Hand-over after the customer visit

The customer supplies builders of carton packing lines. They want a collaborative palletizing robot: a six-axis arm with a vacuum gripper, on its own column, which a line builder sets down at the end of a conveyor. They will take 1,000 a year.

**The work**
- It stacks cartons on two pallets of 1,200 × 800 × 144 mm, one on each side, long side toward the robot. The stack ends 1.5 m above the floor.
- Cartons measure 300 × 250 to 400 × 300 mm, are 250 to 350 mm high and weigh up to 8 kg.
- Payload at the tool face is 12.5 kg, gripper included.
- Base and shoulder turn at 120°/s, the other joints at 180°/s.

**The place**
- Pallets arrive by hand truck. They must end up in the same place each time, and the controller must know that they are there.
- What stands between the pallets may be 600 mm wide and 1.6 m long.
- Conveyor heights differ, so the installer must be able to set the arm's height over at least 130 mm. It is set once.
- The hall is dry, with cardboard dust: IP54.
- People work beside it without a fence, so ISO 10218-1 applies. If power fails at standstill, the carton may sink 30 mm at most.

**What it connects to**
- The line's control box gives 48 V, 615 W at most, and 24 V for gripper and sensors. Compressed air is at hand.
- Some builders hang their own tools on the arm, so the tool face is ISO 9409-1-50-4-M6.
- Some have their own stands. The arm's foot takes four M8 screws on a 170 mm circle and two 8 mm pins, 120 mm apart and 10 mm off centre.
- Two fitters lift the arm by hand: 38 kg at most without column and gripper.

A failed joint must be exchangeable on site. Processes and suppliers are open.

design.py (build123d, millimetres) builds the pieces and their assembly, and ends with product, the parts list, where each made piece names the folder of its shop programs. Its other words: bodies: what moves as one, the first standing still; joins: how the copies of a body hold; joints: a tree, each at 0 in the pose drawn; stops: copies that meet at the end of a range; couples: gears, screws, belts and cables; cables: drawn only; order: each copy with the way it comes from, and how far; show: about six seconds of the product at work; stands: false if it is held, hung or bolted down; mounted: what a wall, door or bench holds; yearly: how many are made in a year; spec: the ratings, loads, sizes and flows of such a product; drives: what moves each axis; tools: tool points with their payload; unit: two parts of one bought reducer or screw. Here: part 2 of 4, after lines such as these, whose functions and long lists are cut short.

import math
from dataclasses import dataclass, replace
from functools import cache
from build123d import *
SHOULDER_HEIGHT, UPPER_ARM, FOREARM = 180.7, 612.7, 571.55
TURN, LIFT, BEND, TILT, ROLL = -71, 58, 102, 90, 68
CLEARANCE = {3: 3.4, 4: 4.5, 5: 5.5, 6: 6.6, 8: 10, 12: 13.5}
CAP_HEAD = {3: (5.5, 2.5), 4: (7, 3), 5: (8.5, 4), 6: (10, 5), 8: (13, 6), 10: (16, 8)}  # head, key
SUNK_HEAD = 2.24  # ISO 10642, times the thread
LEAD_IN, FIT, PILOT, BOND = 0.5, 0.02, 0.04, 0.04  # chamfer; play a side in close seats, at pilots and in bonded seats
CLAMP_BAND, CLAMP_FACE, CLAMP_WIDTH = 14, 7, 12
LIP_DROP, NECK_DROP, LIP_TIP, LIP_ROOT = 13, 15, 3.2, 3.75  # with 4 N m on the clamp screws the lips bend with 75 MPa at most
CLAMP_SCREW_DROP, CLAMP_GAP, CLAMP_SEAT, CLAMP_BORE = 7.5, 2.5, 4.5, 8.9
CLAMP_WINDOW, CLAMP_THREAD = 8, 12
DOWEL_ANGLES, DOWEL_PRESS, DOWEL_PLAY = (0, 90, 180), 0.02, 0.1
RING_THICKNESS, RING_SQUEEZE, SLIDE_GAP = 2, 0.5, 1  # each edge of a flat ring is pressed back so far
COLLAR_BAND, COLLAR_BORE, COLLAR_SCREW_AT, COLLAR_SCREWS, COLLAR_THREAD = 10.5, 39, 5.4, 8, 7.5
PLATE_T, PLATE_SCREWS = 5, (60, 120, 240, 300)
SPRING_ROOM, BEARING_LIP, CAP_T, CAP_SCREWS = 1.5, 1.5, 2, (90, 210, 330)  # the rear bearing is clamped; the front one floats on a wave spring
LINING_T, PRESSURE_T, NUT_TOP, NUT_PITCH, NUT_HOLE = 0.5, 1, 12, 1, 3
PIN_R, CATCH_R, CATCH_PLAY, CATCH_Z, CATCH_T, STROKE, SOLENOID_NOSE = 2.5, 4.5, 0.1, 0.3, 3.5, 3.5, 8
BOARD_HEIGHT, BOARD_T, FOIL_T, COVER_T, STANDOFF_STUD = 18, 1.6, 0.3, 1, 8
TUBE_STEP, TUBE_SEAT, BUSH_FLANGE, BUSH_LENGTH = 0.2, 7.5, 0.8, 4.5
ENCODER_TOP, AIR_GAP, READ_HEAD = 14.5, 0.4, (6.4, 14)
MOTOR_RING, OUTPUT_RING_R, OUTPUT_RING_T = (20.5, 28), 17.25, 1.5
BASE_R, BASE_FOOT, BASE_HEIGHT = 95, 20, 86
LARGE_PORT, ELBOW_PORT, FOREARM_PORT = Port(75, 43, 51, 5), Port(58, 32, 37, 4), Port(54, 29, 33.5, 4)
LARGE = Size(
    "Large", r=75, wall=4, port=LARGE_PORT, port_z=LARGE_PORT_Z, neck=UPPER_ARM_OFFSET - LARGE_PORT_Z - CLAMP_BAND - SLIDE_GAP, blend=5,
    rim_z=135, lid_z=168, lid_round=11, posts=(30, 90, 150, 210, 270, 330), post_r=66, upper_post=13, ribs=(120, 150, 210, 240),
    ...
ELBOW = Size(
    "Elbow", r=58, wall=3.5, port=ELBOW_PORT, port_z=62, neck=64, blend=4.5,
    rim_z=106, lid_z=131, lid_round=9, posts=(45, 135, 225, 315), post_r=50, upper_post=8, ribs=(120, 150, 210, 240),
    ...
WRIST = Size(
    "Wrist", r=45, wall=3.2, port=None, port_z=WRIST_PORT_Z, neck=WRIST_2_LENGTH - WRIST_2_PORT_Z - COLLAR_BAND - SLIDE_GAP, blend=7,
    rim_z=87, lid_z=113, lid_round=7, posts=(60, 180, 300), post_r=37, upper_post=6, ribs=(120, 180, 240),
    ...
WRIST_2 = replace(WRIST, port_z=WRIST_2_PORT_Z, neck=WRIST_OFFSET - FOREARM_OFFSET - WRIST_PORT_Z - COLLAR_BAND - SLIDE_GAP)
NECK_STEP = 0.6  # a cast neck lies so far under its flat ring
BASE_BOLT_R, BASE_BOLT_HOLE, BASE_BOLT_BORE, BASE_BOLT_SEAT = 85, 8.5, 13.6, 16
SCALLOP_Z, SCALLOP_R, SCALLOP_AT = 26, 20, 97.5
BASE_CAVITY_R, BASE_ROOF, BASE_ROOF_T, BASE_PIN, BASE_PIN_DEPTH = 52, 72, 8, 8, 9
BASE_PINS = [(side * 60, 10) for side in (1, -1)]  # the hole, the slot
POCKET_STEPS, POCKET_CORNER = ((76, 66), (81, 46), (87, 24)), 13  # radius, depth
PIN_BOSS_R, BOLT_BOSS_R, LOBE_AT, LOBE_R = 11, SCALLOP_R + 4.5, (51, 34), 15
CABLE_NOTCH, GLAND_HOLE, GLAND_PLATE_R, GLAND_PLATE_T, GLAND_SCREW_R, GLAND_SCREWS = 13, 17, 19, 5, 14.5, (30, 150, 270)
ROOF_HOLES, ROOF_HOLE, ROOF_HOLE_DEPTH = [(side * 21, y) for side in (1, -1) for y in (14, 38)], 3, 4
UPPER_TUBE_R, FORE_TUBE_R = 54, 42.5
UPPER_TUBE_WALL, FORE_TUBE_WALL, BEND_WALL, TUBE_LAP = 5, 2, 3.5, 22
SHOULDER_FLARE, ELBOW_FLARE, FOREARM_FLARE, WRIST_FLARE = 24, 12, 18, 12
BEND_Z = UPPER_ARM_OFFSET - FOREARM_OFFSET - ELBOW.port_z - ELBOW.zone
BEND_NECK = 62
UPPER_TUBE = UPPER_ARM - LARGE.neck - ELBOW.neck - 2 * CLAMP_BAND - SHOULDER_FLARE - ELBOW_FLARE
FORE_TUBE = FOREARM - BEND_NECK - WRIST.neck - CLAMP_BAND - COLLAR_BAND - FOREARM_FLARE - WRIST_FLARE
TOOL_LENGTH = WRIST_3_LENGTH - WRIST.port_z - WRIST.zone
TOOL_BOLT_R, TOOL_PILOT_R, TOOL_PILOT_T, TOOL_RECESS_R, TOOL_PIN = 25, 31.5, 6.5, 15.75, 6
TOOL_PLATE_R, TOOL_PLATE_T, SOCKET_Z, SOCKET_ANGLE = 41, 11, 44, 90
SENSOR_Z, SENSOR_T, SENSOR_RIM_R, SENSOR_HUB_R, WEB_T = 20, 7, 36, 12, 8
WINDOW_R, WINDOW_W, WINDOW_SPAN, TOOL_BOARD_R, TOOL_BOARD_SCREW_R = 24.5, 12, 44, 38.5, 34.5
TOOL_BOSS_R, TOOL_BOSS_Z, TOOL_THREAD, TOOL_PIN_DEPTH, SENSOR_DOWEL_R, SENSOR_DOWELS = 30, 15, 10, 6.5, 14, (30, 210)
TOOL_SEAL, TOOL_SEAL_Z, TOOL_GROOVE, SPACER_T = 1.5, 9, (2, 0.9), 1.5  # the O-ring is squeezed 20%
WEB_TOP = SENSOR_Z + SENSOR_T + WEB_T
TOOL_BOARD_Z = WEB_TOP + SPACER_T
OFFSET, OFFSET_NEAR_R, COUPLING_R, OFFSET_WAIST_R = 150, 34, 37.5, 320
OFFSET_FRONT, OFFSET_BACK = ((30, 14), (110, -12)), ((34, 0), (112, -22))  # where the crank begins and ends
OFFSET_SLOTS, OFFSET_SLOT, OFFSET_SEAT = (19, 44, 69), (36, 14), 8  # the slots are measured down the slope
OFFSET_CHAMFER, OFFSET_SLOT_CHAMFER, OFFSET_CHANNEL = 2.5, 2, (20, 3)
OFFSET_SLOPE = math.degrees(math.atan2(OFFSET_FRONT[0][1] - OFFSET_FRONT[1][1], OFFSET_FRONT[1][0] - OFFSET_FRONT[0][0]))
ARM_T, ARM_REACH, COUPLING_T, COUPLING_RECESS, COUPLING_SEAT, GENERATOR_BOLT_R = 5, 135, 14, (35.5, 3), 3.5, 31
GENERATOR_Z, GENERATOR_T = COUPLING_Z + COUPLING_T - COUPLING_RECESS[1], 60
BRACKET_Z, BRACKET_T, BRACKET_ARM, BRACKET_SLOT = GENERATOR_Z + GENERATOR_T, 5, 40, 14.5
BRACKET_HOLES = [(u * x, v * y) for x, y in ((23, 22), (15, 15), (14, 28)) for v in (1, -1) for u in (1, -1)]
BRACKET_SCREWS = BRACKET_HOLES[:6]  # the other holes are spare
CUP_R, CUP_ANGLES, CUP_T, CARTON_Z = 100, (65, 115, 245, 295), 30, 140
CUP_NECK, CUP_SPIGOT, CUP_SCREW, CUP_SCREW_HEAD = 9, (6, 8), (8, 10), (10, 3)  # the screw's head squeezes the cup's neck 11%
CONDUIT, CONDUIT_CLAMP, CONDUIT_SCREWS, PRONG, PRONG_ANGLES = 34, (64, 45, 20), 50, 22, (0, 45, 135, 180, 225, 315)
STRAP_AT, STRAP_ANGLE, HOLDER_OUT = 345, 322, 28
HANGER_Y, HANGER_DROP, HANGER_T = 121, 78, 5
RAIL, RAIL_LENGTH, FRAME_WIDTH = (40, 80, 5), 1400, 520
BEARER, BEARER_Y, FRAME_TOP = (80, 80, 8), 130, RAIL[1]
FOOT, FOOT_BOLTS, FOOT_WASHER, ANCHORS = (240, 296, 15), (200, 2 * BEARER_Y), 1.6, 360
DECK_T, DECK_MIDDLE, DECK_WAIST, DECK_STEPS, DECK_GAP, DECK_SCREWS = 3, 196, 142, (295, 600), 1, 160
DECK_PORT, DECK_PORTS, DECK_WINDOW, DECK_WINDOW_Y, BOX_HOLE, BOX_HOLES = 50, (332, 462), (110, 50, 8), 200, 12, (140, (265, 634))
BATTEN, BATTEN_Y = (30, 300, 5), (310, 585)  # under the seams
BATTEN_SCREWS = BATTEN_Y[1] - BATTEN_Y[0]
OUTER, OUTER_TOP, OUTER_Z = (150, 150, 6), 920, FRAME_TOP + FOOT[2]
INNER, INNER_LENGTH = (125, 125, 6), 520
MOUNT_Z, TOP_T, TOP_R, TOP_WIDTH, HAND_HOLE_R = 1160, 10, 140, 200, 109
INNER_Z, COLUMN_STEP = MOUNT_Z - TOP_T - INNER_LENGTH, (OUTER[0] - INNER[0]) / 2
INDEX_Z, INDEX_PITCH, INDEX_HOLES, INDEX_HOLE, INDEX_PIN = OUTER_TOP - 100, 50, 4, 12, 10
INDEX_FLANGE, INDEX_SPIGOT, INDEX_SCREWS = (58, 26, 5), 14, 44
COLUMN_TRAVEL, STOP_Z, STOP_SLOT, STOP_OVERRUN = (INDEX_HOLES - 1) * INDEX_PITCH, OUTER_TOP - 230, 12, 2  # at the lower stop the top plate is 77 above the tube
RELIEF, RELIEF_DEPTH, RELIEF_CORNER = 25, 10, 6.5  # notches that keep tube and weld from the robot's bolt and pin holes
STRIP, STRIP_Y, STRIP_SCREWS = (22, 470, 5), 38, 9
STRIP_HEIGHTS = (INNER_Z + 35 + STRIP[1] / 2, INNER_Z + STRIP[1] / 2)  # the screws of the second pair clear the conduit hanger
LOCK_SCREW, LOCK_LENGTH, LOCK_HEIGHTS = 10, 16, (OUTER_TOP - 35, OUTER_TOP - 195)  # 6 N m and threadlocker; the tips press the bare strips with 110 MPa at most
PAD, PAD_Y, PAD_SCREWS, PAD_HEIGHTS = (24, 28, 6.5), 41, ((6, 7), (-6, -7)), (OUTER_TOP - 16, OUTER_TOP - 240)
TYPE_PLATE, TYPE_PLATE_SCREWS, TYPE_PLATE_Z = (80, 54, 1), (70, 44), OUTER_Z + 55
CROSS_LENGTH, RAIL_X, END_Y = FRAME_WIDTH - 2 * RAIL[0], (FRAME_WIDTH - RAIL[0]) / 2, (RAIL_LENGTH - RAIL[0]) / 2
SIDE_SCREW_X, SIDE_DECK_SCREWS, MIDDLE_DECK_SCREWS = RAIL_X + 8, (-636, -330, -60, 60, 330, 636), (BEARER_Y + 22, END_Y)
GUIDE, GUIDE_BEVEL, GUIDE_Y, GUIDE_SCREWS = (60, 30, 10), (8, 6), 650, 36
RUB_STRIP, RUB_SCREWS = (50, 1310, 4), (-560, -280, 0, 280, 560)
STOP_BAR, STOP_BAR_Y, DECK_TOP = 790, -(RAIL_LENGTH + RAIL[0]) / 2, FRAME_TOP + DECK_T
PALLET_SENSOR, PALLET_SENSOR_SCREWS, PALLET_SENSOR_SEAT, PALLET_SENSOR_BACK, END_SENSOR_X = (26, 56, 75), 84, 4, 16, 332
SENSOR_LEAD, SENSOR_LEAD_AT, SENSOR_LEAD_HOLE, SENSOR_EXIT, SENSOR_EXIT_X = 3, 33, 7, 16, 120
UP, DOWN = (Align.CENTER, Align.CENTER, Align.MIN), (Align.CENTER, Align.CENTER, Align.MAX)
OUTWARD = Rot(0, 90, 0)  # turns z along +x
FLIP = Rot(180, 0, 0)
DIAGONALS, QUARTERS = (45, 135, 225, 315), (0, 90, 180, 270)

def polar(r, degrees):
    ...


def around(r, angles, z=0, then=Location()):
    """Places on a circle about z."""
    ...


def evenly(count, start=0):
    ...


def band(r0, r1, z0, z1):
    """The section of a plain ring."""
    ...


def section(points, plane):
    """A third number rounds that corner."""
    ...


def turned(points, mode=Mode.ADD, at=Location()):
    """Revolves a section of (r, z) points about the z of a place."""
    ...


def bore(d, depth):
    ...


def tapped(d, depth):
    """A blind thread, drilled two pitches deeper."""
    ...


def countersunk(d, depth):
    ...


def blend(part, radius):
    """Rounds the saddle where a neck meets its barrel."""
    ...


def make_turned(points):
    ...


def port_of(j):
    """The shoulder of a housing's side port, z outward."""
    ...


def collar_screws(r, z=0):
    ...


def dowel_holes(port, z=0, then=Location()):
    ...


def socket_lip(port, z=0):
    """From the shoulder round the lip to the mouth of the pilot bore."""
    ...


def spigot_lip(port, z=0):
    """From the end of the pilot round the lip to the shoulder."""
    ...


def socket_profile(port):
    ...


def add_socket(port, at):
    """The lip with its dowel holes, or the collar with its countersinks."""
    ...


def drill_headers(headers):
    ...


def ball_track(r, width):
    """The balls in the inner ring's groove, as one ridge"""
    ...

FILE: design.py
def make_bearing_outer(j):
    r, t, inner = j.bearing_r, j.bearing_t, j.bearing_mid_r + 0.05
    return make_turned([(inner, 0), (r - 0.3, 0), (r, 0.3), (r, t - 0.3), (r - 0.3, t), (inner, t), *ball_track(inner, t)[::-1]])


def make_lip_seal(shaft_r, bore_r):
    inner, outer = shaft_r - 0.2, bore_r + 0.1
    return make_turned([(inner + 1, 0), (outer - 0.4, 0), (outer, 0.4), (outer, 4), (outer - 1, 4), (outer - 1, 1.2), (inner + 1.6, 1.2), (inner + 0.8, 3.5), (inner, 3.5), (inner, 2.5)])


def make_wave_spring(inner, outer):
    """Free, it is 3 high; it is drawn 0.1 into each face that it presses on"""
    strip, mean = 0.4, (inner + outer) / 2
    low, high = -0.1, SPRING_ROOM + 0.1 - strip
    half = [(0.15 * mean, low), (0.55 * mean, high), (0.7 * mean, high), (0.9 * mean, low), (outer + 1, low)]
    wave = [(-x, z) for x, z in reversed(half)] + half
    with BuildPart() as part:
        extrude(section(wave + [(x, z + strip) for x, z in reversed(wave)], Plane.XZ), amount=outer + 1, both=True)
        turned(band(inner, outer, -1, 3), Mode.INTERSECT)
    return part.part


def make_motor_encoder_ring():
    return make_turned(band(*MOTOR_RING, NUT_TOP, ENCODER_TOP))


def make_output_encoder_ring(j):
    return make_turned(band(j.tube_r - TUBE_STEP + FIT, OUTPUT_RING_R, ENCODER_TOP - OUTPUT_RING_T, ENCODER_TOP))


def make_solenoid():
    """Drawn powered: the plunger is pulled down against its own return spring."""
    nose, guide = SOLENOID_NOSE / 2, PIN_R + 0.15
    return make_turned([(1.75, -20), (5, -20), (5, 0), (nose, 0), (nose, PLATE_T), (guide, PLATE_T), (guide, -10 + STROKE), (3.65, -10 + STROKE), (3.65, -18), (1.75, -18)])


def make_grommet(hole, wall, lip):
    r, inner = hole / 2 + 0.1, hole / 2 - 1.5 * lip
    return make_turned([(inner, -lip), (r, -lip), (r + lip, 0), (r, 0), (r, wall), (r + lip, wall), (r + lip, wall + lip), (inner, wall + lip)])


def make_plunger():
    """A key holds it through the solenoid's back while the catch is screwed on."""
    top = PLATE_T + CATCH_Z
    with BuildPart() as part:
        turned([(0, -18), (3.5, -18), (3.5, -10), (PIN_R, -10), (PIN_R, top), (0, top)])
        with Locations((0, 0, top)):
            tapped(3, 6)
        with BuildSketch(Plane.XY.offset(-18)):
            RegularPolygon(1.25, 6, major_radius=False)
        extrude(amount=3, mode=Mode.SUBTRACT)
    return part.part


# Connections

def clamp_profile(port):
    inner, outer, bottom = port.r - NECK_DROP + 0.3, port.r - RING_THICKNESS, port.r - LIP_DROP + 0.3
    flank = lambda r: LIP_TIP + (port.r - LIP_DROP - r) * (LIP_ROOT - LIP_TIP) / (NECK_DROP - LIP_DROP)
    half = CLAMP_WIDTH / 2
    return [(inner, -half), (outer, -half), (outer, half), (inner, half), (inner, flank(inner)), (bottom, flank(bottom)), (bottom, -flank(bottom)), (inner, -flank(inner))]


def clamp_screw(port):
    return Pos(port.r - CLAMP_SCREW_DROP, CLAMP_SEAT, 0) * Rot(-90, 0, 0)


def make_clamp_half(port):
    """One end takes a screw's head, the other its partner's thread"""
    with BuildPart() as part:
        turned(clamp_profile(port))
        split(bisect_by=Plane.XZ.offset(-CLAMP_GAP / 2), keep=Keep.BOTTOM)
        for side, seat, hole in ((1, CLAMP_SEAT, CLEARANCE[5]), (-1, CLAMP_THREAD, 5)):
            with Locations(Pos(side * (port.r - CLAMP_SCREW_DROP), seat, 0) * Rot(-90, 0, 90 - 90 * side)):
                bore(hole, seat)
                Cylinder(CLAMP_BORE / 2, port.r, align=UP, mode=Mode.SUBTRACT)
                Box(CLAMP_SCREW_DROP, CLAMP_WINDOW, port.r, align=(Align.MIN, Align.CENTER, Align.MIN), mode=Mode.SUBTRACT)  # where the counterbore would leave a skin
    return part.part


def flat_ring_profile(r, width):
    """Bore and width are as moulded: fitted, it is stretched 2% and its edges are pressed back."""
    inner = round(0.978 * (r - RING_THICKNESS), 1)
    low, high = -RING_SQUEEZE, width + RING_SQUEEZE
    return [(inner, low), (r - 0.6, low), (r, 0.6), (r, width - 0.6), (r - 0.6, high), (inner, high)]


def make_flat_ring(r, width):
    return make_turned(flat_ring_profile(r, width))


# Base, tubes and elbow counterpart

def base_profile():
    top = BASE_ROOF + BASE_ROOF_T
    return [(BASE_CAVITY_R, 0), (BASE_R - LEAD_IN, 0), (BASE_R, LEAD_IN), (BASE_R, BASE_FOOT), (LARGE.r, BASE_HEIGHT), *socket_lip(LARGE_PORT, BASE_HEIGHT),
            (LARGE_PORT.pilot_r, top), (GLAND_HOLE / 2, top), (GLAND_HOLE / 2, BASE_ROOF), (BASE_CAVITY_R, BASE_ROOF)]


def base_pocket(r):
    """One step of the cavity. It leaves a boss at each bolt and pin, with a web between the pin and its nearest bolt, hollowed by a round lobe."""
    with BuildSketch() as sketch:
        Circle(r)
        with Locations(*around(SCALLOP_AT, DIAGONALS)):
            Circle(BOLT_BOSS_R, mode=Mode.SUBTRACT)
        for side, (x, y) in zip((1, -1), BASE_PINS):
            lobe = (side * LOBE_AT[0], LOBE_AT[1])
            web = [(x, y), (x, y - PIN_BOSS_R), (side * BASE_R, y - PIN_BOSS_R), polar(SCALLOP_AT, 90 - side * 45), lobe]
            Polygon(*web[::side], align=None, mode=Mode.SUBTRACT)
            with Locations((x, y)):
                Circle(PIN_BOSS_R, mode=Mode.SUBTRACT)
            with Locations(lobe):
                Circle(LOBE_R)
        fillet([v for v in sketch.vertices() if math.isclose(math.hypot(v.X, v.Y), r, abs_tol=0.01)], POCKET_CORNER)
    return sketch.sketch


def make_base():
    with BuildPart() as part:
        turned(base_profile())
        for radius, depth in POCKET_STEPS:
            extrude(base_pocket(radius), amount=depth, dir=(0, 0, 1), mode=Mode.SUBTRACT)
        with Locations(*around(SCALLOP_AT, DIAGONALS, SCALLOP_Z)):
            Cylinder(SCALLOP_R, BASE_HEIGHT, align=UP, mode=Mode.SUBTRACT)
        with Locations(*around(BASE_BOLT_R, DIAGONALS, SCALLOP_Z)):
            bore(BASE_BOLT_HOLE, SCALLOP_Z)
            bore(BASE_BOLT_BORE, SCALLOP_Z - BASE_BOLT_SEAT)
        with BuildSketch():
            with Locations(BASE_PINS[0]):
                Circle(BASE_PIN / 2)
            with Locations(BASE_PINS[1]):
                SlotCenterToCenter(2, BASE_PIN)
        extrude(amount=BASE_PIN_DEPTH, mode=Mode.SUBTRACT)
        with Locations(*dowel_holes(LARGE_PORT, BASE_HEIGHT)):
            bore(LARGE_PORT.dowel + DOWEL_PLAY, LARGE_PORT.dowel_depth)
        with Locations((0, BASE_R, 0)):
            Box(CABLE_NOTCH, 30, CABLE_NOTCH, align=UP, mode=Mode.SUBTRACT)
        with Locations(*around(GLAND_SCREW_R, GLAND_SCREWS, BASE_ROOF, FLIP)):
            bore(3, BASE_ROOF_T)
        with Locations(*[Pos(x, y, BASE_ROOF) * FLIP for x, y in ROOF_HOLES]):
            bore(ROOF_HOLE, ROOF_HOLE_DEPTH)
    return part.part


def make_gland_plate():
    with BuildPart() as part:
        with BuildSketch():
            Circle(GLAND_PLATE_R)
            Circle(8, mode=Mode.SUBTRACT)
            with Locations(*around(GLAND_SCREW_R, GLAND_SCREWS)):
                Circle(CLEARANCE[3] / 2, mode=Mode.SUBTRACT)
        extrude(amount=GLAND_PLATE_T)
    return part.part


TUBE_ENDS = {"shoulder": (LARGE_PORT, UPPER_TUBE_R, UPPER_TUBE_WALL, SHOULDER_FLARE), "elbow": (ELBOW_PORT, UPPER_TUBE_R, UPPER_TUBE_WALL, ELBOW_FLARE),
             "forearm": (FOREARM_PORT, FORE_TUBE_R, FORE_TUBE_WALL, FOREARM_FLARE), "wrist": (None, FORE_TUBE_R, FORE_TUBE_WALL, WRIST_FLARE)}


def tube_end_profile(end):
    port, tube_r, wall, flare = TUBE_ENDS[end]
    spigot, lap = COLLAR_BORE - PILOT, tube_r - wall - 0.2
    front = spigot_lip(port) if port else [(31, 0), (spigot - LEAD_IN, 0), (spigot, LEAD_IN), (spigot, COLLAR_BAND)]
    r, start, inner = (port or WRIST).r - 0.3, front[-1][1], tube_r - wall - 3
    seam, far = start + flare, start + flare + TUBE_LAP
    return [*front, (r, start), (r, start + 3), (tube_r + (r - tube_r) / 8, seam - 4), (tube_r, seam), (lap, seam), (lap, far - 1), (lap - LEAD_IN, far),
            (inner, far), (inner, start + 7), (front[0][0], start + 3)]


def make_tube_end(end):
    port = TUBE_ENDS[end][0]
    with BuildPart() as part:
        turned(tube_end_profile(end))
        if port:
            with Locations(*dowel_holes(port, 0, FLIP)):
                bore(port.dowel - DOWEL_PRESS, port.dowel_depth)
        else:
            with Locations(*collar_screws(COLLAR_BORE)):
                bore(4, 10)
    return part.part


def make_upper_arm_tube():
    return make_turned(band(UPPER_TUBE_R - UPPER_TUBE_WALL, UPPER_TUBE_R, 0, UPPER_TUBE))


def make_forearm_tube():
    return make_turned(band(FORE_TUBE_R - FORE_TUBE_WALL, FORE_TUBE_R, 0, FORE_TUBE))


BEND_PORTS = ((ELBOW_PORT, Pos(0, 0, BEND_Z)), (FOREARM_PORT, Pos(BEND_NECK, 0, 0) * OUTWARD))


def counterpart_body(inset=0, longer=0):
    """A domed barrel about the elbow's axis, with the forearm's neck."""
    r = ELBOW.r - NECK_STEP - inset
    with BuildPart() as part:
        with BuildSketch(Plane.XZ):
            with BuildLine():
                Polyline((0, -r), (0, BEND_Z + longer), (-r, BEND_Z + longer), (-r, 0))
                CenterArc((0, 0), r, 180, 90)
            make_face()
        revolve(axis=Axis.Z)
        with Locations(OUTWARD):
            Cylinder(FOREARM_PORT.r - NECK_STEP - inset, BEND_NECK + longer, align=UP)
        blend(part, 4)
    return part.part


def counterpart_room(stock=0):
    with BuildPart() as part:
        add(counterpart_body(BEND_WALL, 5))
        split(bisect_by=Plane.XY.offset(BEND_Z - 5), keep=Keep.BOTTOM)
        split(bisect_by=Plane.YZ.offset(BEND_NECK - 5), keep=Keep.BOTTOM)
        for port, at in BEND_PORTS:
            turned(band(0, port.pilot_r - stock, -6, 15), at=at)
    return part.part


def make_counterpart():
    with BuildPart() as part:
        add(counterpart_body())
        add(counterpart_room(), mode=Mode.SUBTRACT)
        for port, at in BEND_PORTS:
            add_socket(port, at)
    return part.part


# Tool flange

def tool_shell_profile():
    r, web, collar = WRIST.r, SENSOR_Z + SENSOR_T, [(r, TOOL_LENGTH + z) for r, z in socket_profile(None)[1:-1]]
    return [(TOOL_PLATE_R + 0.3, TOOL_PILOT_T + 1), (TOOL_PLATE_R + 0.7, TOOL_PILOT_T),
            (r - 2.5, TOOL_PILOT_T), (r, TOOL_PILOT_T + 2.5), (r, TOOL_LENGTH), (r - RING_THICKNESS, TOOL_LENGTH), *collar,
            (COLLAR_BORE, WEB_TOP), (31, WEB_TOP), (31, web), (TOOL_PLATE_R + 0.3, web)]


SOCKET = Rot(0, 0, SOCKET_ANGLE) * Pos(WRIST.r - 1, 0, SOCKET_Z) * OUTWARD
SENSOR_RIM_ANGLES, TOOL_BOARD_ANGLES = evenly(6), evenly(3, 30)


def make_tool_shell():
    with BuildPart() as part:
        turned(tool_shell_profile())
        with Locations(*collar_screws(WRIST.r - RING_THICKNESS, TOOL_LENGTH)):
            countersunk(4, 6)
        with Locations(*around(SENSOR_RIM_R, SENSOR_RIM_ANGLES, WEB_TOP)):
            bore(4, WEB_T)
        with Locations(*around(TOOL_BOARD_SCREW_R, TOOL_BOARD_ANGLES, WEB_TOP)):
            bore(3, WEB_T)
        with Locations(SOCKET):
            bore(8, 7)
            Cylinder(6, 2, align=UP, mode=Mode.SUBTRACT)
    return part.part


def tool_plate_profile():
    pilot = TOOL_PILOT_R - 0.01
    return [(0, 6), (TOOL_RECESS_R, 6), (TOOL_RECESS_R, LEAD_IN), (TOOL_RECESS_R + LEAD_IN, 0), (pilot - LEAD_IN, 0), (pilot, LEAD_IN), (pilot, TOOL_PILOT_T),
            (TOOL_PLATE_R, TOOL_PILOT_T), (TOOL_PLATE_R, TOOL_PLATE_T - 0.3), (TOOL_PLATE_R - 0.3, TOOL_PLATE_T), (TOOL_BOSS_R, TOOL_PLATE_T),
            (TOOL_BOSS_R, TOOL_BOSS_Z), (18, TOOL_BOSS_Z), (18, SENSOR_Z), (6 - FIT, SENSOR_Z), (6 - FIT, SENSOR_Z + 2), (5.5, SENSOR_Z + 2.5), (0, SENSOR_Z + 2.5)]


def make_tool_plate():
    with BuildPart() as part:
        turned(tool_plate_profile())
        width, depth = TOOL_GROOVE
        turned(band(TOOL_PLATE_R - depth, TOOL_PLATE_R, TOOL_SEAL_Z - width / 2, TOOL_SEAL_Z + width / 2), Mode.SUBTRACT)
        with Locations(*around(TOOL_BOLT_R, DIAGONALS, 0, FLIP)):
            tapped(6, TOOL_THREAD)
        with Locations(Pos(0, TOOL_BOLT_R) * FLIP):
            bore(TOOL_PIN, TOOL_PIN_DEPTH)
        with Locations(*around(SENSOR_DOWEL_R, SENSOR_DOWELS, SENSOR_Z)):
            bore(4 - DOWEL_PRESS, 4.5)
        with Locations(*around(SENSOR_HUB_R, evenly(6), SENSOR_Z)):
            tapped(4, 10)
    return part.part


def sensor_profile():
    r, top = TOOL_PLATE_R + 0.3 - FIT, SENSOR_Z + SENSOR_T
    return [(6, SENSOR_Z + LEAD_IN), (6 + LEAD_IN, SENSOR_Z), (r, SENSOR_Z), (r, top - LEAD_IN), (r - LEAD_IN, top), (6, top)]


def make_sensor_disc():
    """Four spokes between hub and rim carry the strain gauges"""
    with BuildPart() as part:
        turned(sensor_profile())
        with BuildSketch(Plane.XY.offset(SENSOR_Z)):
            for middle in QUARTERS:
                SlotArc(Edge.make_circle(WINDOW_R, start_angle=middle - WINDOW_SPAN / 2, end_angle=middle + WINDOW_SPAN / 2), WINDOW_W)
        extrude(amount=SENSOR_T, mode=Mode.SUBTRACT)
        with Locations(*around(SENSOR_RIM_R, SENSOR_RIM_ANGLES, SENSOR_Z + SENSOR_T), *around(SENSOR_HUB_R, evenly(6), SENSOR_Z + SENSOR_T)):
            bore(CLEARANCE[4], SENSOR_T)
        with Locations(*around(SENSOR_DOWEL_R, SENSOR_DOWELS, SENSOR_Z + SENSOR_T)):
            bore(4 + DOWEL_PLAY, SENSOR_T)
    return part.part


def make_tool_seal():
    with BuildPart() as part:
        Torus(TOOL_PLATE_R - 0.3, TOOL_SEAL / 2)
    return part.part


def make_washer(inner, outer, thickness):
    return make_turned(band(inner / 2, outer / 2, 0, thickness))


TOOL_PLUGS = {"feed": Pos(14, 5), "bus": Pos(14, -5), "tool": Pos(0, 19) * Rot(0, 0, 90)}
GAUGE_PLUG_R, GAUGE_LEAD_R, GAUGE_NOTCH_R, GAUGE_NOTCH = 23, 28, 26.5, 9  # each gauge's plug comes up through a notch in the board
GAUGE_PLUGS = around(GAUGE_PLUG_R, DIAGONALS)


def make_tool_board():
    with BuildPart() as part:
        with BuildSketch():
            Circle(TOOL_BOARD_R)
            with Locations(*around(TOOL_BOARD_SCREW_R, TOOL_BOARD_ANGLES)):
                Circle(1.6, mode=Mode.SUBTRACT)
            with Locations(*around(GAUGE_NOTCH_R + 10, DIAGONALS)):
                RectangleRounded(20, GAUGE_NOTCH, 2, mode=Mode.SUBTRACT)
        extrude(amount=BOARD_T)
        drill_headers([*TOOL_PLUGS.items(), *[("gauge", at) for at in GAUGE_PLUGS]])
    return part.part


def make_tool_socket():
    with BuildPart() as part:
        turned([(0, -5), (4, -5), (4, 0), (5.5, 0), (5.5, 2), (4, 2), (4, 9), (2.8, 9), (2.8, 4), (0, 4)])
    return part.part


def make_block(length, width, height):
    with BuildPart() as part:
        Box(length, width, height, align=UP)
    return part.part


# Gripper

def offset_outline():
    """Two round ends, and a hollow arc tangent to both on each side."""
    near, far = OFFSET_NEAR_R + OFFSET_WAIST_R, COUPLING_R + OFFSET_WAIST_R
    x = (near ** 2 - far ** 2 + OFFSET ** 2) / (2 * OFFSET)
    centre, end = Vector(x, math.sqrt(near ** 2 - x ** 2)), Vector(OFFSET, 0)
    a, b = centre * (OFFSET_NEAR_R / near), end + (centre - end) * (COUPLING_R / far)
    with BuildSketch() as sketch:
        with BuildLine():
            ThreePointArc(a, (-OFFSET_NEAR_R, 0), (a.X, -a.Y))
            RadiusArc((a.X, -a.Y), (b.X, -b.Y), OFFSET_WAIST_R)
            ThreePointArc((b.X, -b.Y), (OFFSET + COUPLING_R, 0), b)
            RadiusArc(b, a, OFFSET_WAIST_R)
        make_face()
    return sketch.sketch


SLOPE = Pos(OFFSET_FRONT[0][0], 0, OFFSET_FRONT[0][1]) * Rot(0, OFFSET_SLOPE, 0)


def make_offset_plate():
    ends = (-50, OFFSET + 50)
    side = [(ends[0], OFFSET_BACK[0][1]), *OFFSET_BACK, (ends[1], OFFSET_BACK[1][1]), (ends[1], OFFSET_FRONT[1][1]), *OFFSET_FRONT[::-1], (ends[0], OFFSET_FRONT[0][1])]
    with BuildPart() as part:
        extrude(offset_outline(), amount=30, both=True)
        extrude(section(side, Plane.XZ), amount=50, both=True, mode=Mode.INTERSECT)
        front = part.faces().filter_by(lambda face: face.normal_at().Z > 0.5)
        chamfer(front.edges().filter_by(GeomType.LINE, reverse=True), OFFSET_CHAMFER)
        with BuildSketch(Plane(SLOPE)):
            with Locations(*[(x, 0) for x in OFFSET_SLOTS]):
                SlotOverall(*OFFSET_SLOT, rotation=90)
        extrude(amount=-20, mode=Mode.SUBTRACT)
        slope = part.faces().filter_by(Plane(SLOPE)).sort_by(Axis.Z)[-1]
        chamfer(slope.inner_wires().edges(), OFFSET_SLOT_CHAMFER)
        with Locations(SLOPE * Pos(OFFSET_SLOTS[1], 0)):  # cable channel
            Box(OFFSET_SLOTS[-1] - OFFSET_SLOTS[0], *OFFSET_CHANNEL, align=DOWN, mode=Mode.SUBTRACT)
        with BuildSketch():
            with Locations(*around(TOOL_BOLT_R, DIAGONALS)):
                Circle(CLEARANCE[6] / 2)
            with Locations((0, -TOOL_BOLT_R)):
                Circle((TOOL_PIN - DOWEL_PRESS) / 2)
            with Locations(*[Pos(OFFSET, 0) * place for place in around(TOOL_BOLT_R, DIAGONALS)]):
                Circle(3)
        extrude(amount=30, both=True, mode=Mode.SUBTRACT)
        with Locations(*around(TOOL_BOLT_R, DIAGONALS, OFFSET_FRONT[0][1])):
            bore(11, OFFSET_FRONT[0][1] - OFFSET_SEAT)
    return part.part


def make_conduit_arm():
    with BuildPart() as part:
        with BuildSketch():
            Circle(COUPLING_R)
            Rectangle(48, ARM_REACH, align=(Align.CENTER, Align.MIN))
            with Locations((0, ARM_REACH)):
                RectangleRounded(CONDUIT_CLAMP[0] + 4, CONDUIT_CLAMP[2] + 4, 5)
                with GridLocations(CONDUIT_SCREWS, 0, 2, 1):
                    Circle(2.5, mode=Mode.SUBTRACT)
            with Locations(*around(TOOL_BOLT_R, DIAGONALS)):
                Circle(CLEARANCE[6] / 2, mode=Mode.SUBTRACT)
            Circle(16, mode=Mode.SUBTRACT)
        extrude(amount=ARM_T)
    return part.part


def coupling_profile():
    r, depth = COUPLING_RECESS
    return [(0, 0), (COUPLING_R - LEAD_IN, 0), (COUPLING_R, LEAD_IN), (COUPLING_R, COUPLING_T), (r + LEAD_IN, COUPLING_T), (r, COUPLING_T - LEAD_IN),
            (r, COUPLING_T - depth), (0, COUPLING_T - depth)]


def make_coupling():
    floor = COUPLING_T - COUPLING_RECESS[1]
    with BuildPart() as part:
        turned(coupling_profile())
        with Locations(*around(TOOL_BOLT_R, DIAGONALS, floor)):
            bore(CLEARANCE[6], floor)
            bore(11, floor - COUPLING_SEAT)
        with Locations(*around(GENERATOR_BOLT_R, QUARTERS, floor)):
            bore(5, floor)
    return part.part


VACUUM_PORT_Z, VACUUM_PORT_ANGLES, AIR_PORT_Z, AIR_PORT_ANGLE, NIPPLE = 42, (25, 155, 205, 335), 18, 315, 9
GENERATOR_LEAD = Rot(0, 0, 20) * Pos(COUPLING_R + 30, 0, 10) * OUTWARD


def make_vacuum_generator():
    """Its push-in fittings are drawn with the tubes' bore"""
    r, depth = COUPLING_RECESS
    with BuildPart() as part:
        turned([(0, 0), (r - 0.6, 0), (r - 0.05, 0.6), (r - 0.05, depth), (COUPLING_R, depth), (COUPLING_R, GENERATOR_T - 2), (COUPLING_R - 1, GENERATOR_T), (0, GENERATOR_T)])
        with Locations(*around(COUPLING_R + NIPPLE, VACUUM_PORT_ANGLES, VACUUM_PORT_Z, OUTWARD), *around(COUPLING_R + NIPPLE, [AIR_PORT_ANGLE], AIR_PORT_Z, OUTWARD)):
            Cylinder(6.5, NIPPLE + 2, align=DOWN)
            bore(4, NIPPLE)
        turned([(0, 0), *[(4 if z % 2 else 3.5, -z) for z in range(33)], (0, -32)], at=GENERATOR_LEAD)  # coiled strain relief
        with Locations(*around(GENERATOR_BOLT_R, QUARTERS, GENERATOR_T)):
            bore(CLEARANCE[5], GENERATOR_T)
            bore(9, GENERATOR_T - 7)
        with Locations(*[(x, y, GENERATOR_T) for x, y in BRACKET_SCREWS]):
            bore(5, 10)
        with Locations((0, 0, GENERATOR_T)):  # plug of the middle port
            Cylinder(8.5, BRACKET_T, align=UP)
        with BuildSketch(Plane.XY.offset(GENERATOR_T + BRACKET_T)):
            RegularPolygon(3, 6, major_radius=False)
        extrude(amount=-4, mode=Mode.SUBTRACT)
    return part.part


def make_cup_bracket():
    with BuildPart() as part:
        with BuildSketch() as sketch:
            Rectangle(64, 112)
            with Locations(*around((CUP_R + 30) / 2, CUP_ANGLES)):
                SlotCenterToCenter(CUP_R - 30, BRACKET_ARM)
            fillet([v for v in sketch.vertices() if abs(v.X) < 10], 3)
            with Locations(*around(CUP_R - 22, CUP_ANGLES)):
                SlotCenterToCenter(44, BRACKET_SLOT, mode=Mode.SUBTRACT)
            with Locations(*BRACKET_HOLES):
                Circle(CLEARANCE[5] / 2, mode=Mode.SUBTRACT)
            Circle(10, mode=Mode.SUBTRACT)
        extrude(amount=BRACKET_T)
    return part.part


def make_edge_guard():
    with BuildPart() as part:
        with BuildSketch(Plane.XY.offset(-2.5)):
            with Locations((-40, 0)):
                SlotCenterToCenter(80, BRACKET_ARM + 7)
                SlotCenterToCenter(80, BRACKET_ARM - 6, mode=Mode.SUBTRACT)
        extrude(amount=BRACKET_T + 5)
        with BuildSketch(Plane.XY.offset(0.1)):
            with Locations((-40, 0)):
                SlotCenterToCenter(80, BRACKET_ARM)
        extrude(amount=BRACKET_T - 0.2, mode=Mode.SUBTRACT)
        split(bisect_by=Plane.YZ.offset(-40), keep=Keep.TOP)
    return part.part


STEM_TOP, STEM_END = -18, CARTON_Z - CUP_T - BRACKET_Z
CUP_SEAT = Pos(0, 0, STEM_END + CUP_SPIGOT[1])


def make_cup_stem():
    r, length = CUP_SPIGOT
    with BuildPart() as part:
        turned([(2.5, STEM_TOP), (7, STEM_TOP), (7, STEM_END), (r, STEM_END), (r, STEM_END + length - LEAD_IN), (r - LEAD_IN, STEM_END + length), (2.5, STEM_END + length)])
        with BuildSketch(Plane.XY.offset(STEM_END)):
            RegularPolygon(9.5, 6, major_radius=False)
            Circle(2.5, mode=Mode.SUBTRACT)
        extrude(amount=-7)
        with Locations(CUP_SEAT):
            bore(CUP_SCREW[0], CUP_SCREW[1] + 2)
    return part.part


def make_cup_screw():
    """Goes in from inside the cup, which hangs on its head."""
    (d, length), (r, top) = CUP_SCREW, CUP_SCREW_HEAD
    with BuildPart() as part:
        add(make_screw([(d / 2, 0), (r - LEAD_IN, 0), (r, LEAD_IN), (r, top - 1), (r - 1, top)], d, length, 4))
        Cylinder(1.75, 3 * length, mode=Mode.SUBTRACT)
    return part.part


def make_knob_nut():
    with BuildPart() as part:
        with BuildSketch():
            Circle(16)
            with PolarLocations(19, 8):
                Circle(4.5, mode=Mode.SUBTRACT)
        extrude(amount=10)
        with BuildSketch():
            RegularPolygon(10.5, 6, major_radius=False)
        extrude(amount=16)
        Cylinder(7, 16, align=UP, mode=Mode.SUBTRACT)
    return part.part


def make_elbow_fitting():
    with BuildPart() as part:
        turned([(0, -14), (5.5, -14), (5.5, 0), (2.5, 0), (2.5, 5), (0, 5)])
        with Locations(Pos(16, 0, -8) * OUTWARD):
            Cylinder(5, 16, align=DOWN)
            bore(4, 17)
        with Locations((0, 0, 5)):
            bore(2.5, 13)
    return part.part


def make_bellows_cup():
    r = CUP_SPIGOT[0] - 0.2
    return make_turned([(r, 0), (12, 0), (13, 7), (26, 13), (26, 15), (17, 21), (27.5, CUP_T - 1), (27.5, CUP_T), (25, CUP_T), (14, 21), (23, 14), (11, CUP_NECK), (r, CUP_NECK)])


# Conduit fittings

def make_conduit_clamp():
    """Stands on z = 0; the conduit runs along y. Its two halves are one piece"""
    width, height, length = CONDUIT_CLAMP
    with BuildPart() as part:
        Box(width, length, height, align=UP)
        fillet(part.edges().filter_by(Axis.Z), 5)
        with Locations(middle := Pos(0, 0, height / 2) * Rot(90, 0, 0)):
            Cylinder(CONDUIT / 2 + 0.5, length, mode=Mode.SUBTRACT)
        for place in around(CONDUIT / 2 + 3.5, PRONG_ANGLES, length / 2):  # prongs for cable ties
            turned([(0, 0), (2.2, 0), (2.2, PRONG - 3), (3, PRONG - 3), (3, PRONG), (0, PRONG)], at=middle * place)
        with Locations(*around(CONDUIT_SCREWS / 2, (0, 180), height)):
            bore(CLEARANCE[5], height)
    return part.part


def make_strap(r):
    with BuildPart() as part:
        turned(band(r, r + 0.7, -7, 7))
        with Locations(Rot(0, 0, -100) * Pos(r + 4.2, 0, 0) * Rot(90, 0, 0)):  # worm screw
            Cylinder(4, 20)
    return part.part


def make_conduit_holder(r, length):
    """A saddle on a tube of radius r, over the strap, with an eye along the tube."""
    with BuildPart() as part:
        with BuildSketch():
            with Locations((r + 3, 0)):
                Rectangle(18, 32)
            with Locations((r + HOLDER_OUT, 0)):
                Circle(CONDUIT / 2 + 5)
                Circle(CONDUIT / 2 + 1, mode=Mode.SUBTRACT)
            Circle(r, mode=Mode.SUBTRACT)
        extrude(amount=length / 2, both=True)
        turned(band(r - 1, r + 0.7, -7.1, 7.1), Mode.SUBTRACT)
    return part.part


def make_conduit_hanger():
    with BuildPart() as part:
        with BuildSketch() as sketch:
            Polygon((-55, 0), (-55, -40), (-34, -66), (-34, -HANGER_DROP - 10), (34, -HANGER_DROP - 10), (34, -66), (55, -40), (55, 0), align=None)
            Polygon((-38, 0), (-38, -34), (-18, -58), (18, -58), (38, -34), (38, 0), align=None, mode=Mode.SUBTRACT)
            fillet([v for v in sketch.vertices() if v.Y < -1], 8)
            with Locations((0, -HANGER_DROP)):
                with GridLocations(CONDUIT_SCREWS, 0, 2, 1):
                    Circle(2.5, mode=Mode.SUBTRACT)
        extrude(amount=HANGER_T)
    return part.part


# Column and floor frame

def box_section(size, plane=Plane.XY):
    width, height, wall = size
    with BuildSketch(plane) as sketch:
        RectangleRounded(width, height, 1.5 * wall)
        RectangleRounded(width - 2 * wall, height - 2 * wall, 0.5 * wall, mode=Mode.SUBTRACT)
    return sketch.sketch


def on_side(tube, angle, across, z, proud=0):
    """A place on the side of a column tube that faces the angle, z outward."""
    return Rot(0, 0, angle) * Pos(tube[0] / 2 + proud, across, z) * OUTWARD * Rot(0, 0, 90)


PAD_SIDES, LOCK_SIDES = (180, 270), (0, 90)  # the lock screws take up the tubes' tolerance, and press the inner one onto the pads
PAD_SEATS = [(on_side(OUTER, a, side * PAD_Y, z), side) for a in PAD_SIDES for z in PAD_HEIGHTS for side in (-1, 1)]
PAD_PLACES = [seat * Pos(0, 0, -OUTER[2] - PAD[2] / 2) * Rot(0, 90 - 90 * side, 0) for seat, side in PAD_SEATS]
PAD_SCREW_PLACES = [seat * Pos(side * x, y) for seat, side in PAD_SEATS for x, y in PAD_SCREWS]

LOCK_PLACES = [on_side(OUTER, a, side * STRIP_Y, z) for a in LOCK_SIDES for z in LOCK_HEIGHTS for side in (-1, 1)]
INDEX_PLACE, STOP_PLACE, TYPE_PLATE_PLACE = on_side(OUTER, 270, 0, INDEX_Z), on_side(OUTER, 90, 0, STOP_Z), on_side(OUTER, 0, 0, TYPE_PLATE_Z)
INDEX_SCREW_PLACES = [INDEX_PLACE * place for place in around(INDEX_SCREWS / 2, (0, 180))]
TYPE_SCREW_PLACES = [TYPE_PLATE_PLACE * place for place in GridLocations(*TYPE_PLATE_SCREWS, 2, 2)]
INDEX_HOLE_PLACES = [on_side(INNER, 270, 0, INDEX_Z - (INDEX_HOLE - INDEX_PIN) / 2 + k * INDEX_PITCH) for k in range(INDEX_HOLES)]
STRIP_PLACES = [on_side(INNER, a, side * STRIP_Y, z) for a, z in zip(LOCK_SIDES, STRIP_HEIGHTS) for side in (-1, 1)]
RELIEFS = (-INNER[1] / 2, BASE_PINS[0][1], INNER[1] / 2)
STRIP_HOLES = [Pos(0, (k - (STRIP_SCREWS - 1) / 2) * INDEX_PITCH, 0) for k in range(STRIP_SCREWS)]
CABLE_WINDOW, CABLE_WINDOW_Z, CABLE_EXIT, CABLE_EXIT_Z = (60, 56, 9), OUTER_Z + 45, 24, MOUNT_Z - TOP_T - 26
COLUMN_NOTCH = [(-38, 10), (-15, -18), (15, -18), (38, 10)]


def make_outer_column():
    with BuildPart() as part:
        extrude(box_section(OUTER, Plane.XY.offset(OUTER_Z)), amount=OUTER_TOP - OUTER_Z)
        for places, d in ((PAD_SCREW_PLACES, CLEARANCE[5]), ([*LOCK_PLACES, STOP_PLACE], LOCK_SCREW), ([INDEX_PLACE], INDEX_SPIGOT),
                          (INDEX_SCREW_PLACES, 5), (TYPE_SCREW_PLACES, 3)):
            with Locations(*places):
                bore(d, OUTER[2])
        with BuildSketch(Plane(on_side(OUTER, 270, 0, CABLE_WINDOW_Z))):
            RectangleRounded(*CABLE_WINDOW)
        extrude(amount=-OUTER[2], mode=Mode.SUBTRACT)
        with BuildSketch(Plane(on_side(OUTER, 270, 0, OUTER_TOP))) as notch:
            Polygon(*COLUMN_NOTCH, align=None)
            fillet(notch.vertices().group_by(Axis.Y)[0], 8)
        extrude(amount=-OUTER[2], mode=Mode.SUBTRACT)
    return part.part


def make_inner_column():
    with BuildPart() as part:
        extrude(box_section(INNER, Plane.XY.offset(INNER_Z)), amount=INNER_LENGTH)
        for places, d in (([strip * hole for strip in STRIP_PLACES for hole in STRIP_HOLES], 4), (INDEX_HOLE_PLACES, INDEX_HOLE), ([on_side(INNER, 90, 0, CABLE_EXIT_Z)], CABLE_EXIT)):
            with Locations(*places):
                bore(d, INNER[2])
        with BuildSketch(Plane(on_side(INNER, 90, 0, STOP_Z + COLUMN_TRAVEL / 2))):  # for the stop screw
            SlotCenterToCenter(COLUMN_TRAVEL + 2 * STOP_OVERRUN, STOP_SLOT, rotation=90)
        extrude(amount=-INNER[2], mode=Mode.SUBTRACT)
        with BuildSketch(*[Plane.YZ.offset(side * INNER[0] / 2) for side in (1, -1)]):
            with Locations(*[(y, INNER_Z + INNER_LENGTH) for y in RELIEFS]):
                RectangleRounded(RELIEF, 2 * RELIEF_DEPTH, RELIEF_CORNER)
        extrude(amount=RELIEF / 2, both=True, mode=Mode.SUBTRACT)
    return part.part


def make_type_plate():
    with BuildPart() as part:
        with BuildSketch():
            RectangleRounded(*TYPE_PLATE[:2], 4)
            with GridLocations(*TYPE_PLATE_SCREWS, 2, 2):
                Circle(CLEARANCE[3] / 2, mode=Mode.SUBTRACT)
        extrude(amount=TYPE_PLATE[2])
    return part.part


def make_window_grommet():
    width, height, corner = CABLE_WINDOW
    with BuildPart() as part:
        for grown, z, thickness, mode in ((0.1, 0, OUTER[2], Mode.ADD), (2, 2, 2, Mode.ADD), (1.5, -OUTER[2], 1.5, Mode.ADD), (-3, 2, 10, Mode.SUBTRACT)):
            with BuildSketch(Plane.XY.offset(z)):
                RectangleRounded(width + 2 * grown, height + 2 * grown, corner + grown)
            extrude(amount=-thickness, mode=mode)
    return part.part


def make_rail_cap():
    width, height, wall = RAIL
    with BuildPart() as part:
        for inset, z, thickness in ((0, 0, 3), (wall + 2, -12, 12), (wall - 0.4, -5, 1.5), (wall - 0.4, -10, 1.5)):  # head, shank, two ribs
            with BuildSketch(Plane.XY.offset(z)):
                RectangleRounded(width - 2 * inset, height - 2 * inset, 1.5 * wall - inset)
            extrude(amount=thickness)
    return part.part


def make_wear_strip():
    with BuildPart() as part:
        Box(*STRIP, align=UP)
        with Locations(*[hole * Pos(0, 0, STRIP[2]) for hole in STRIP_HOLES]):
            countersunk(4, STRIP[2])
    return part.part


def make_guide_pad():
    with BuildPart() as part:
        with BuildSketch():
            Rectangle(*PAD[:2])
            with Locations(*PAD_SCREWS):
                Circle(2.5, mode=Mode.SUBTRACT)
        extrude(amount=PAD[2] / 2, both=True)
    return part.part


def make_index_plunger():
    """Flange, sprung pin and knob are one piece"""
    length, width, thickness = INDEX_FLANGE
    spigot = INDEX_SPIGOT / 2 - PILOT
    with BuildPart() as part:
        turned([(0, -22), (4.5, -22), (INDEX_PIN / 2, -21), (INDEX_PIN / 2, -10), (spigot - LEAD_IN, -10), (spigot, LEAD_IN - 10), (spigot, 0), (9, 0), (9, 20), (11, 22),
                (17, 30), (17, 36), (12, 40), (0, 41)])
        with BuildSketch():
            RectangleRounded(length, width, 8)
            with GridLocations(INDEX_SCREWS, 0, 2, 1):
                Circle(CLEARANCE[5] / 2, mode=Mode.SUBTRACT)
        extrude(amount=thickness)
    return part.part


def make_top_plate():
    with BuildPart() as part:
        with BuildSketch() as sketch:
            Circle(TOP_R)
            Rectangle(TOP_WIDTH, 3 * TOP_R, mode=Mode.INTERSECT)
            fillet(sketch.vertices(), 40)
            for middle in (90, 270):  # hand holes
                SlotArc(Edge.make_circle(HAND_HOLE_R, start_angle=middle - 26, end_angle=middle + 26), 24, mode=Mode.SUBTRACT)
            Circle(35, mode=Mode.SUBTRACT)
            with Locations(*around(BASE_BOLT_R, DIAGONALS)):
                Circle(4, mode=Mode.SUBTRACT)
            with Locations(*BASE_PINS):
                Circle((BASE_PIN - DOWEL_PRESS) / 2, mode=Mode.SUBTRACT)
        extrude(amount=TOP_T)
    return part.part


def make_foot_plate():
    with BuildPart() as part:
        with BuildSketch():
            RectangleRounded(*FOOT[:2], 10)
            Circle(50, mode=Mode.SUBTRACT)
            with GridLocations(*FOOT_BOLTS, 2, 2):
                Circle(CLEARANCE[8] / 2, mode=Mode.SUBTRACT)
            with GridLocations(0, FOOT[1], 1, 2):
                RectangleRounded(DECK_MIDDLE + 2, 14, 3, mode=Mode.SUBTRACT)
        extrude(amount=FOOT[2])
    return part.part


PALLET_SENSORS = [*[Pos(side * SIDE_SCREW_X, STOP_BAR_Y + PALLET_SENSOR_SCREWS / 2, DECK_TOP) * Rot(0, 0, 90 - 90 * side) for side in (1, -1)],
                  *[Pos(side * END_SENSOR_X, -RAIL_LENGTH / 2 - PALLET_SENSOR_BACK, DECK_TOP) * Rot(0, 0, 90) for side in (-1, 1)]]
PALLET_SENSOR_HOLES = around(PALLET_SENSOR_SCREWS / 2, (90, 270), PALLET_SENSOR_SEAT)
PALLET_SCREW_PLACES = [sensor * hole for sensor in PALLET_SENSORS for hole in PALLET_SENSOR_HOLES]
SENSOR_LEADS = [sensor * Pos(0, side * SENSOR_LEAD_AT) for sensor, side in zip(PALLET_SENSORS, (-1, 1, -1, 1))]
STOP_BAR_PLACE = Pos(0, STOP_BAR_Y, DECK_TOP) * Rot(0, 0, 270)
SENSOR_EXIT_PLACE = Pos(RAIL[0] / 2, SENSOR_EXIT_X, -RAIL[1] / 2) * OUTWARD
MEMBERS = {  # section, length, and the holes in the top: across, along, diameter
    "rail": (RAIL, RAIL_LENGTH, [(SIDE_SCREW_X - RAIL_X, y, 5) for y in SIDE_DECK_SCREWS]),
    "end": (RAIL, CROSS_LENGTH, [(0, side * along / 2, d) for side in (-1, 1) for along, d in ((DECK_SCREWS, 5), (ANCHORS, 24))]),
    "bearer": (BEARER, CROSS_LENGTH, [(x, side * along / 2, d) for side in (-1, 1) for x, along, d in ((MIDDLE_DECK_SCREWS[0] - BEARER_Y, DECK_SCREWS, 5), (0, FOOT_BOLTS[0], 8))]),
    "stop": (RAIL, STOP_BAR, [(STOP_BAR_Y - at.position.Y, at.position.X, d) for places, d in ((PALLET_SCREW_PLACES, 5), (SENSOR_LEADS, SENSOR_LEAD_HOLE))
                              for at in places if at.position.Y < -RAIL_LENGTH / 2]),
}
GUIDE_PLACES = [Pos(RAIL[0] / 2, side * GUIDE_Y, -RAIL[1] / 2) * OUTWARD for side in (1, -1)]  # both rails are drilled alike
GUIDE_HOLES = around(GUIDE_SCREWS / 2, (0, 180))
RUB_HOLES = [Pos(RAIL[0] / 2, y, -RAIL[1] / 2) * OUTWARD for y in RUB_SCREWS]


def make_frame_member(kind):
    """Lies along y with its top at z = 0."""
    size, length, holes = MEMBERS[kind]
    with BuildPart() as part:
        extrude(box_section(size, Plane(origin=(0, 0, -size[1] / 2), x_dir=(1, 0, 0), z_dir=(0, -1, 0))), amount=length / 2, both=True)
        for x, y, d in holes:
            with Locations((x, y, 0)):
                bore(d, size[2])
        if kind == "end":
            with GridLocations(0, ANCHORS, 1, 2):  # floor anchors
                bore(CLEARANCE[12], size[1])
        if kind == "rail":
            with Locations(*[guide * hole for guide in GUIDE_PLACES for hole in GUIDE_HOLES]):
                bore(4, size[2])
            with Locations(*RUB_HOLES):
                bore(5, size[2])
        if kind == "stop":
            with Locations(SENSOR_EXIT_PLACE):
                bore(SENSOR_EXIT, size[2])
    return part.part


def guide_section():
    (_, width, thickness), (run, drop) = GUIDE, GUIDE_BEVEL
    half = [(width / 2, 0), (width / 2, thickness - drop), (width / 2 - run, thickness)]
    return half + [(-y, z) for y, z in reversed(half)]


def make_pallet_guide():
    with BuildPart() as part:
        extrude(section(guide_section(), Plane.YZ), amount=GUIDE[0] / 2, both=True)
        with Locations(*[hole * Pos(0, 0, GUIDE[2]) for hole in GUIDE_HOLES]):
            countersunk(4, GUIDE[2])
    return part.part


def make_rub_strip():
    with BuildPart() as part:
        with Locations((0, (RUB_STRIP[1] - RAIL_LENGTH) / 2)):
            Box(*RUB_STRIP, align=UP)
        with Locations(*[(0, y, RUB_STRIP[2]) for y in RUB_SCREWS]):
            countersunk(5, RUB_STRIP[2])
    return part.part


def make_pallet_sensor():
    """It looks along +x."""
    with BuildPart() as part:
        Box(*PALLET_SENSOR, align=UP)
        fillet(part.edges().filter_by(Axis.X).group_by(Axis.Z)[-1], 12)
        chamfer(part.faces().filter_by(Axis.X).edges().filter_by_position(Axis.Z, 1, PALLET_SENSOR[2] + 1), 2)
        with BuildSketch():
            SlotCenterToCenter(PALLET_SENSOR_SCREWS, PALLET_SENSOR[0], rotation=90)
        extrude(amount=PALLET_SENSOR_SEAT + 5)
        with Locations(*PALLET_SENSOR_HOLES):
            bore(CLEARANCE[5], PALLET_SENSOR_SEAT)
            Cylinder(5, 5, align=UP, mode=Mode.SUBTRACT)
    return part.part


def make_sensor_paddle():
    """A pallet presses it in by 6; it is drawn at rest"""
    with BuildPart() as part:
        with BuildSketch(Plane.YZ.offset(PALLET_SENSOR[0] / 2)):
            with Locations((0, PALLET_SENSOR[2] / 2 + 2)):
                RectangleRounded(22, 60, 6)
        extrude(amount=9, taper=20)
    return part.part


def middle_deck_outline(grown=0):
    """Its edges step in between the wide ends."""
    near, far, (first, second) = FOOT[1] / 2 - 6, RAIL_LENGTH / 2, DECK_STEPS
    wide, waist = DECK_MIDDLE / 2 + grown, DECK_WAIST / 2 + grown
    half = [(wide, near), (wide, first + grown, 4 + grown), (waist, first + grown, 4 - grown), (waist, second - grown, 4 - grown), (wide, second - grown, 4 + grown), (wide, far)]
    return section(half + [(-x, *rest) for x, *rest in reversed(half)], Plane.XY)


def make_side_deck():
    with BuildPart() as part:
        with BuildSketch():
            with Locations((FRAME_WIDTH / 4, 0)):
                RectangleRounded(FRAME_WIDTH / 2, RAIL_LENGTH, 4)
            RectangleRounded(FOOT[0] + 3, FOOT[1] + 3, 4, mode=Mode.SUBTRACT)
            with PolarLocations(0, 2):
                add(middle_deck_outline(DECK_GAP), mode=Mode.SUBTRACT)
            with Locations(*[(SIDE_SCREW_X, y) for y in SIDE_DECK_SCREWS], *[(DECK_SCREWS / 2, side * y) for y in BATTEN_Y for side in (-1, 1)]):
                Circle(3, mode=Mode.SUBTRACT)
        extrude(amount=DECK_T)
    return part.part


def make_middle_deck():
    with BuildPart() as part:
        with BuildSketch():
            add(middle_deck_outline())
            with Locations(*[(0, y) for y in DECK_PORTS]):
                Circle(DECK_PORT / 2, mode=Mode.SUBTRACT)
            with Locations((0, DECK_WINDOW_Y)):
                RectangleRounded(*DECK_WINDOW, mode=Mode.SUBTRACT)
            for across, rows, d in ((DECK_SCREWS, MIDDLE_DECK_SCREWS, 6), (*BOX_HOLES, BOX_HOLE)):  # its own screws, and the control box's feet
                with Locations(*[(side * across / 2, y) for y in rows for side in (-1, 1)]):
                    Circle(d / 2, mode=Mode.SUBTRACT)
        extrude(amount=DECK_T)
    return part.part


def make_deck_batten():
    with BuildPart() as part:
        Box(*BATTEN, align=DOWN)
        with GridLocations(0, BATTEN_SCREWS, 1, 2):
            bore(5, BATTEN[2])
    return part.part


# Standard parts. Screws in the arm and the gripper carry pre-applied threadlocker.

def make_screw(head, d, length, key):
    """A head's section above the shank, with a hexagon socket."""
    top = head[-1][1]
    with BuildPart() as part:
        turned([(0, -length), (0.4 * d, -length), (d / 2, 0.1 * d - length), *head, (0, top)])
        with BuildSketch(Plane.XY.offset(top)):
            RegularPolygon(key / 2, 6, major_radius=False)
        extrude(amount=-0.45 * d, mode=Mode.SUBTRACT)
    return part.part


@cache
def make_cap_screw(d, length):
    head, key = CAP_HEAD[d]
    return make_screw([(d / 2, 0), (head / 2, 0), (head / 2, d)], d, length, key)


def make_sunk_screw(d, length):
    return make_screw([(d / 2, (1 - SUNK_HEAD) * d / 2), (SUNK_HEAD * d / 2, 0)], d, length, (d + 1) / 2)


def make_button_screw(d, length):
    return make_screw([(d / 2, 0), (0.95 * d, 0), (0.86 * d, 0.22 * d), (0.42 * d, 0.55 * d)], d, length, (d + 1) / 2)


def make_lid_screw():
    """Stands on its captive sealing washer."""
    return make_screw([(1.5, 0), (3.3, 0), (3.3, 0.5), (2.85, 0.5), (2.6, 1.2), (1.3, 2.15)], 3, 7.5, 2)


def make_foot_bolt():
    with BuildPart() as part:
        with BuildSketch():
            RegularPolygon(6.5, 6, major_radius=False)
        extrude(amount=5.3)
        Cylinder(4, 25, align=DOWN)
    return part.part


def make_standoff(length):
    with BuildPart() as part:
        with BuildSketch():
            RegularPolygon(2.5, 6, major_radius=False, rotation=30)
        extrude(amount=length)
        Cylinder(1.5, STANDOFF_STUD, align=DOWN)
        with Locations((0, 0, length)):
            bore(3, 5)
    return part.part


def make_dowel(d, length):
    return make_turned([(0, 0), (0.4 * d, 0), (d / 2, 0.1 * d), (d / 2, length - 0.1 * d), (0.4 * d, length), (0, length)])


LEAD = 9


def make_gland():
    with BuildPart() as part:
        turned([(0, -8), (8, -8), (8, 5.5), (10.6, 5.5), (10.6, 19), (7.6, 25), (0, 25)])
        with BuildSketch():
            RegularPolygon(9.5, 6, major_radius=False)
        extrude(amount=3.5)
        Cylinder(LEAD / 2, 60, mode=Mode.SUBTRACT)
    return part.part


def make_ferrite():
    with BuildPart() as part:
        turned([(LEAD / 2, 0), (12, 0), (13, 1), (13, 31), (12, 32), (LEAD / 2, 32)])
        with Locations(*around(13, (90, 270))):  # seams of its case
            Box(2, 0.8, 32, align=UP, mode=Mode.SUBTRACT)
        with Locations(*[place for z in (9, 23) for place in around(13, (60, 120), z)]):  # latch windows
            Box(2, 4, 2.5, mode=Mode.SUBTRACT)
    return part.part


def make_lead_connector():
    with BuildPart() as part:
        turned([(0, 0), (8, 0), (11, 6), (11, 18), (12.5, 19), (12.5, 48), (14, 49), (14, 70), (11.5, 70), (11.5, 60), (0, 60)])
        with BuildSketch(Plane.XY.offset(9)):
            RegularPolygon(11.5, 6, major_radius=False)
        extrude(amount=8)
        with Locations(*around(15, evenly(10, 18), 51)):  # flutes of the coupling nut
            Cylinder(2, 15, align=UP, mode=Mode.SUBTRACT)
    return part.part


def make_air_coupling():
    return make_turned([(3, 0), (7, 0), (7.5, 1), (7.5, 20), (6, 20), (6, 26), (4.8, 27), (4.8, 30), (6, 31), (5, 38), (3, 38)])


def make_m12_connector():
    return make_turned([(0, 0), (4.5, 0), (6, 12), (6, 28), (7.5, 28), (7.5, 38), (6, 38), (6, 46), (4.2, 46), (4.2, 40), (0, 40)])


# Where the joints stand. Each has two frames on one origin: its housing's and its output's.

BASE = Pos(0, 0, MOUNT_Z)
OUT_1 = BASE * Pos(0, 0, BASE_HEIGHT + LARGE.zone)
JOINT_1 = OUT_1 * Rot(0, 0, TURN)
OUT_2 = JOINT_1 * port_of(LARGE) * Pos(0, 0, LARGE.zone)
JOINT_2 = OUT_2 * Rot(0, 0, 90 + LIFT)
JOINT_3 = JOINT_2 * Pos(UPPER_ARM, 0, LARGE.port_z - ELBOW.port_z) * Rot(0, 0, 180)
OUT_3 = JOINT_3 * Rot(0, 0, 180 - BEND)
COUNTERPART = OUT_3 * Pos(0, 0, -ELBOW.zone - BEND_Z)
JOINT_4 = COUNTERPART * Pos(FOREARM, 0, 0) * Rot(0, 180, 0) * Pos(0, 0, -WRIST.port_z)
OUT_4 = JOINT_4 * Rot(0, 0, 180 + LIFT - BEND)
JOINT_5 = OUT_4 * Pos(0, 0, -WRIST.zone) * port_of(WRIST_2).inverse()
OUT_5 = JOINT_5 * Rot(0, 0, TILT)
JOINT_6 = OUT_5 * Pos(0, 0, -WRIST.zone) * port_of(WRIST).inverse()
OUT_6 = JOINT_6 * Rot(0, 0, ROLL)
FLANGE = OUT_6 * Pos(0, 0, -WRIST.zone - TOOL_LENGTH)
TOOL_BOARD_TOP = FLANGE * Pos(0, 0, TOOL_BOARD_Z + BOARD_T)
GRIPPER = FLANGE * FLIP
HEAD = GRIPPER * Pos(OFFSET, 0, 0)
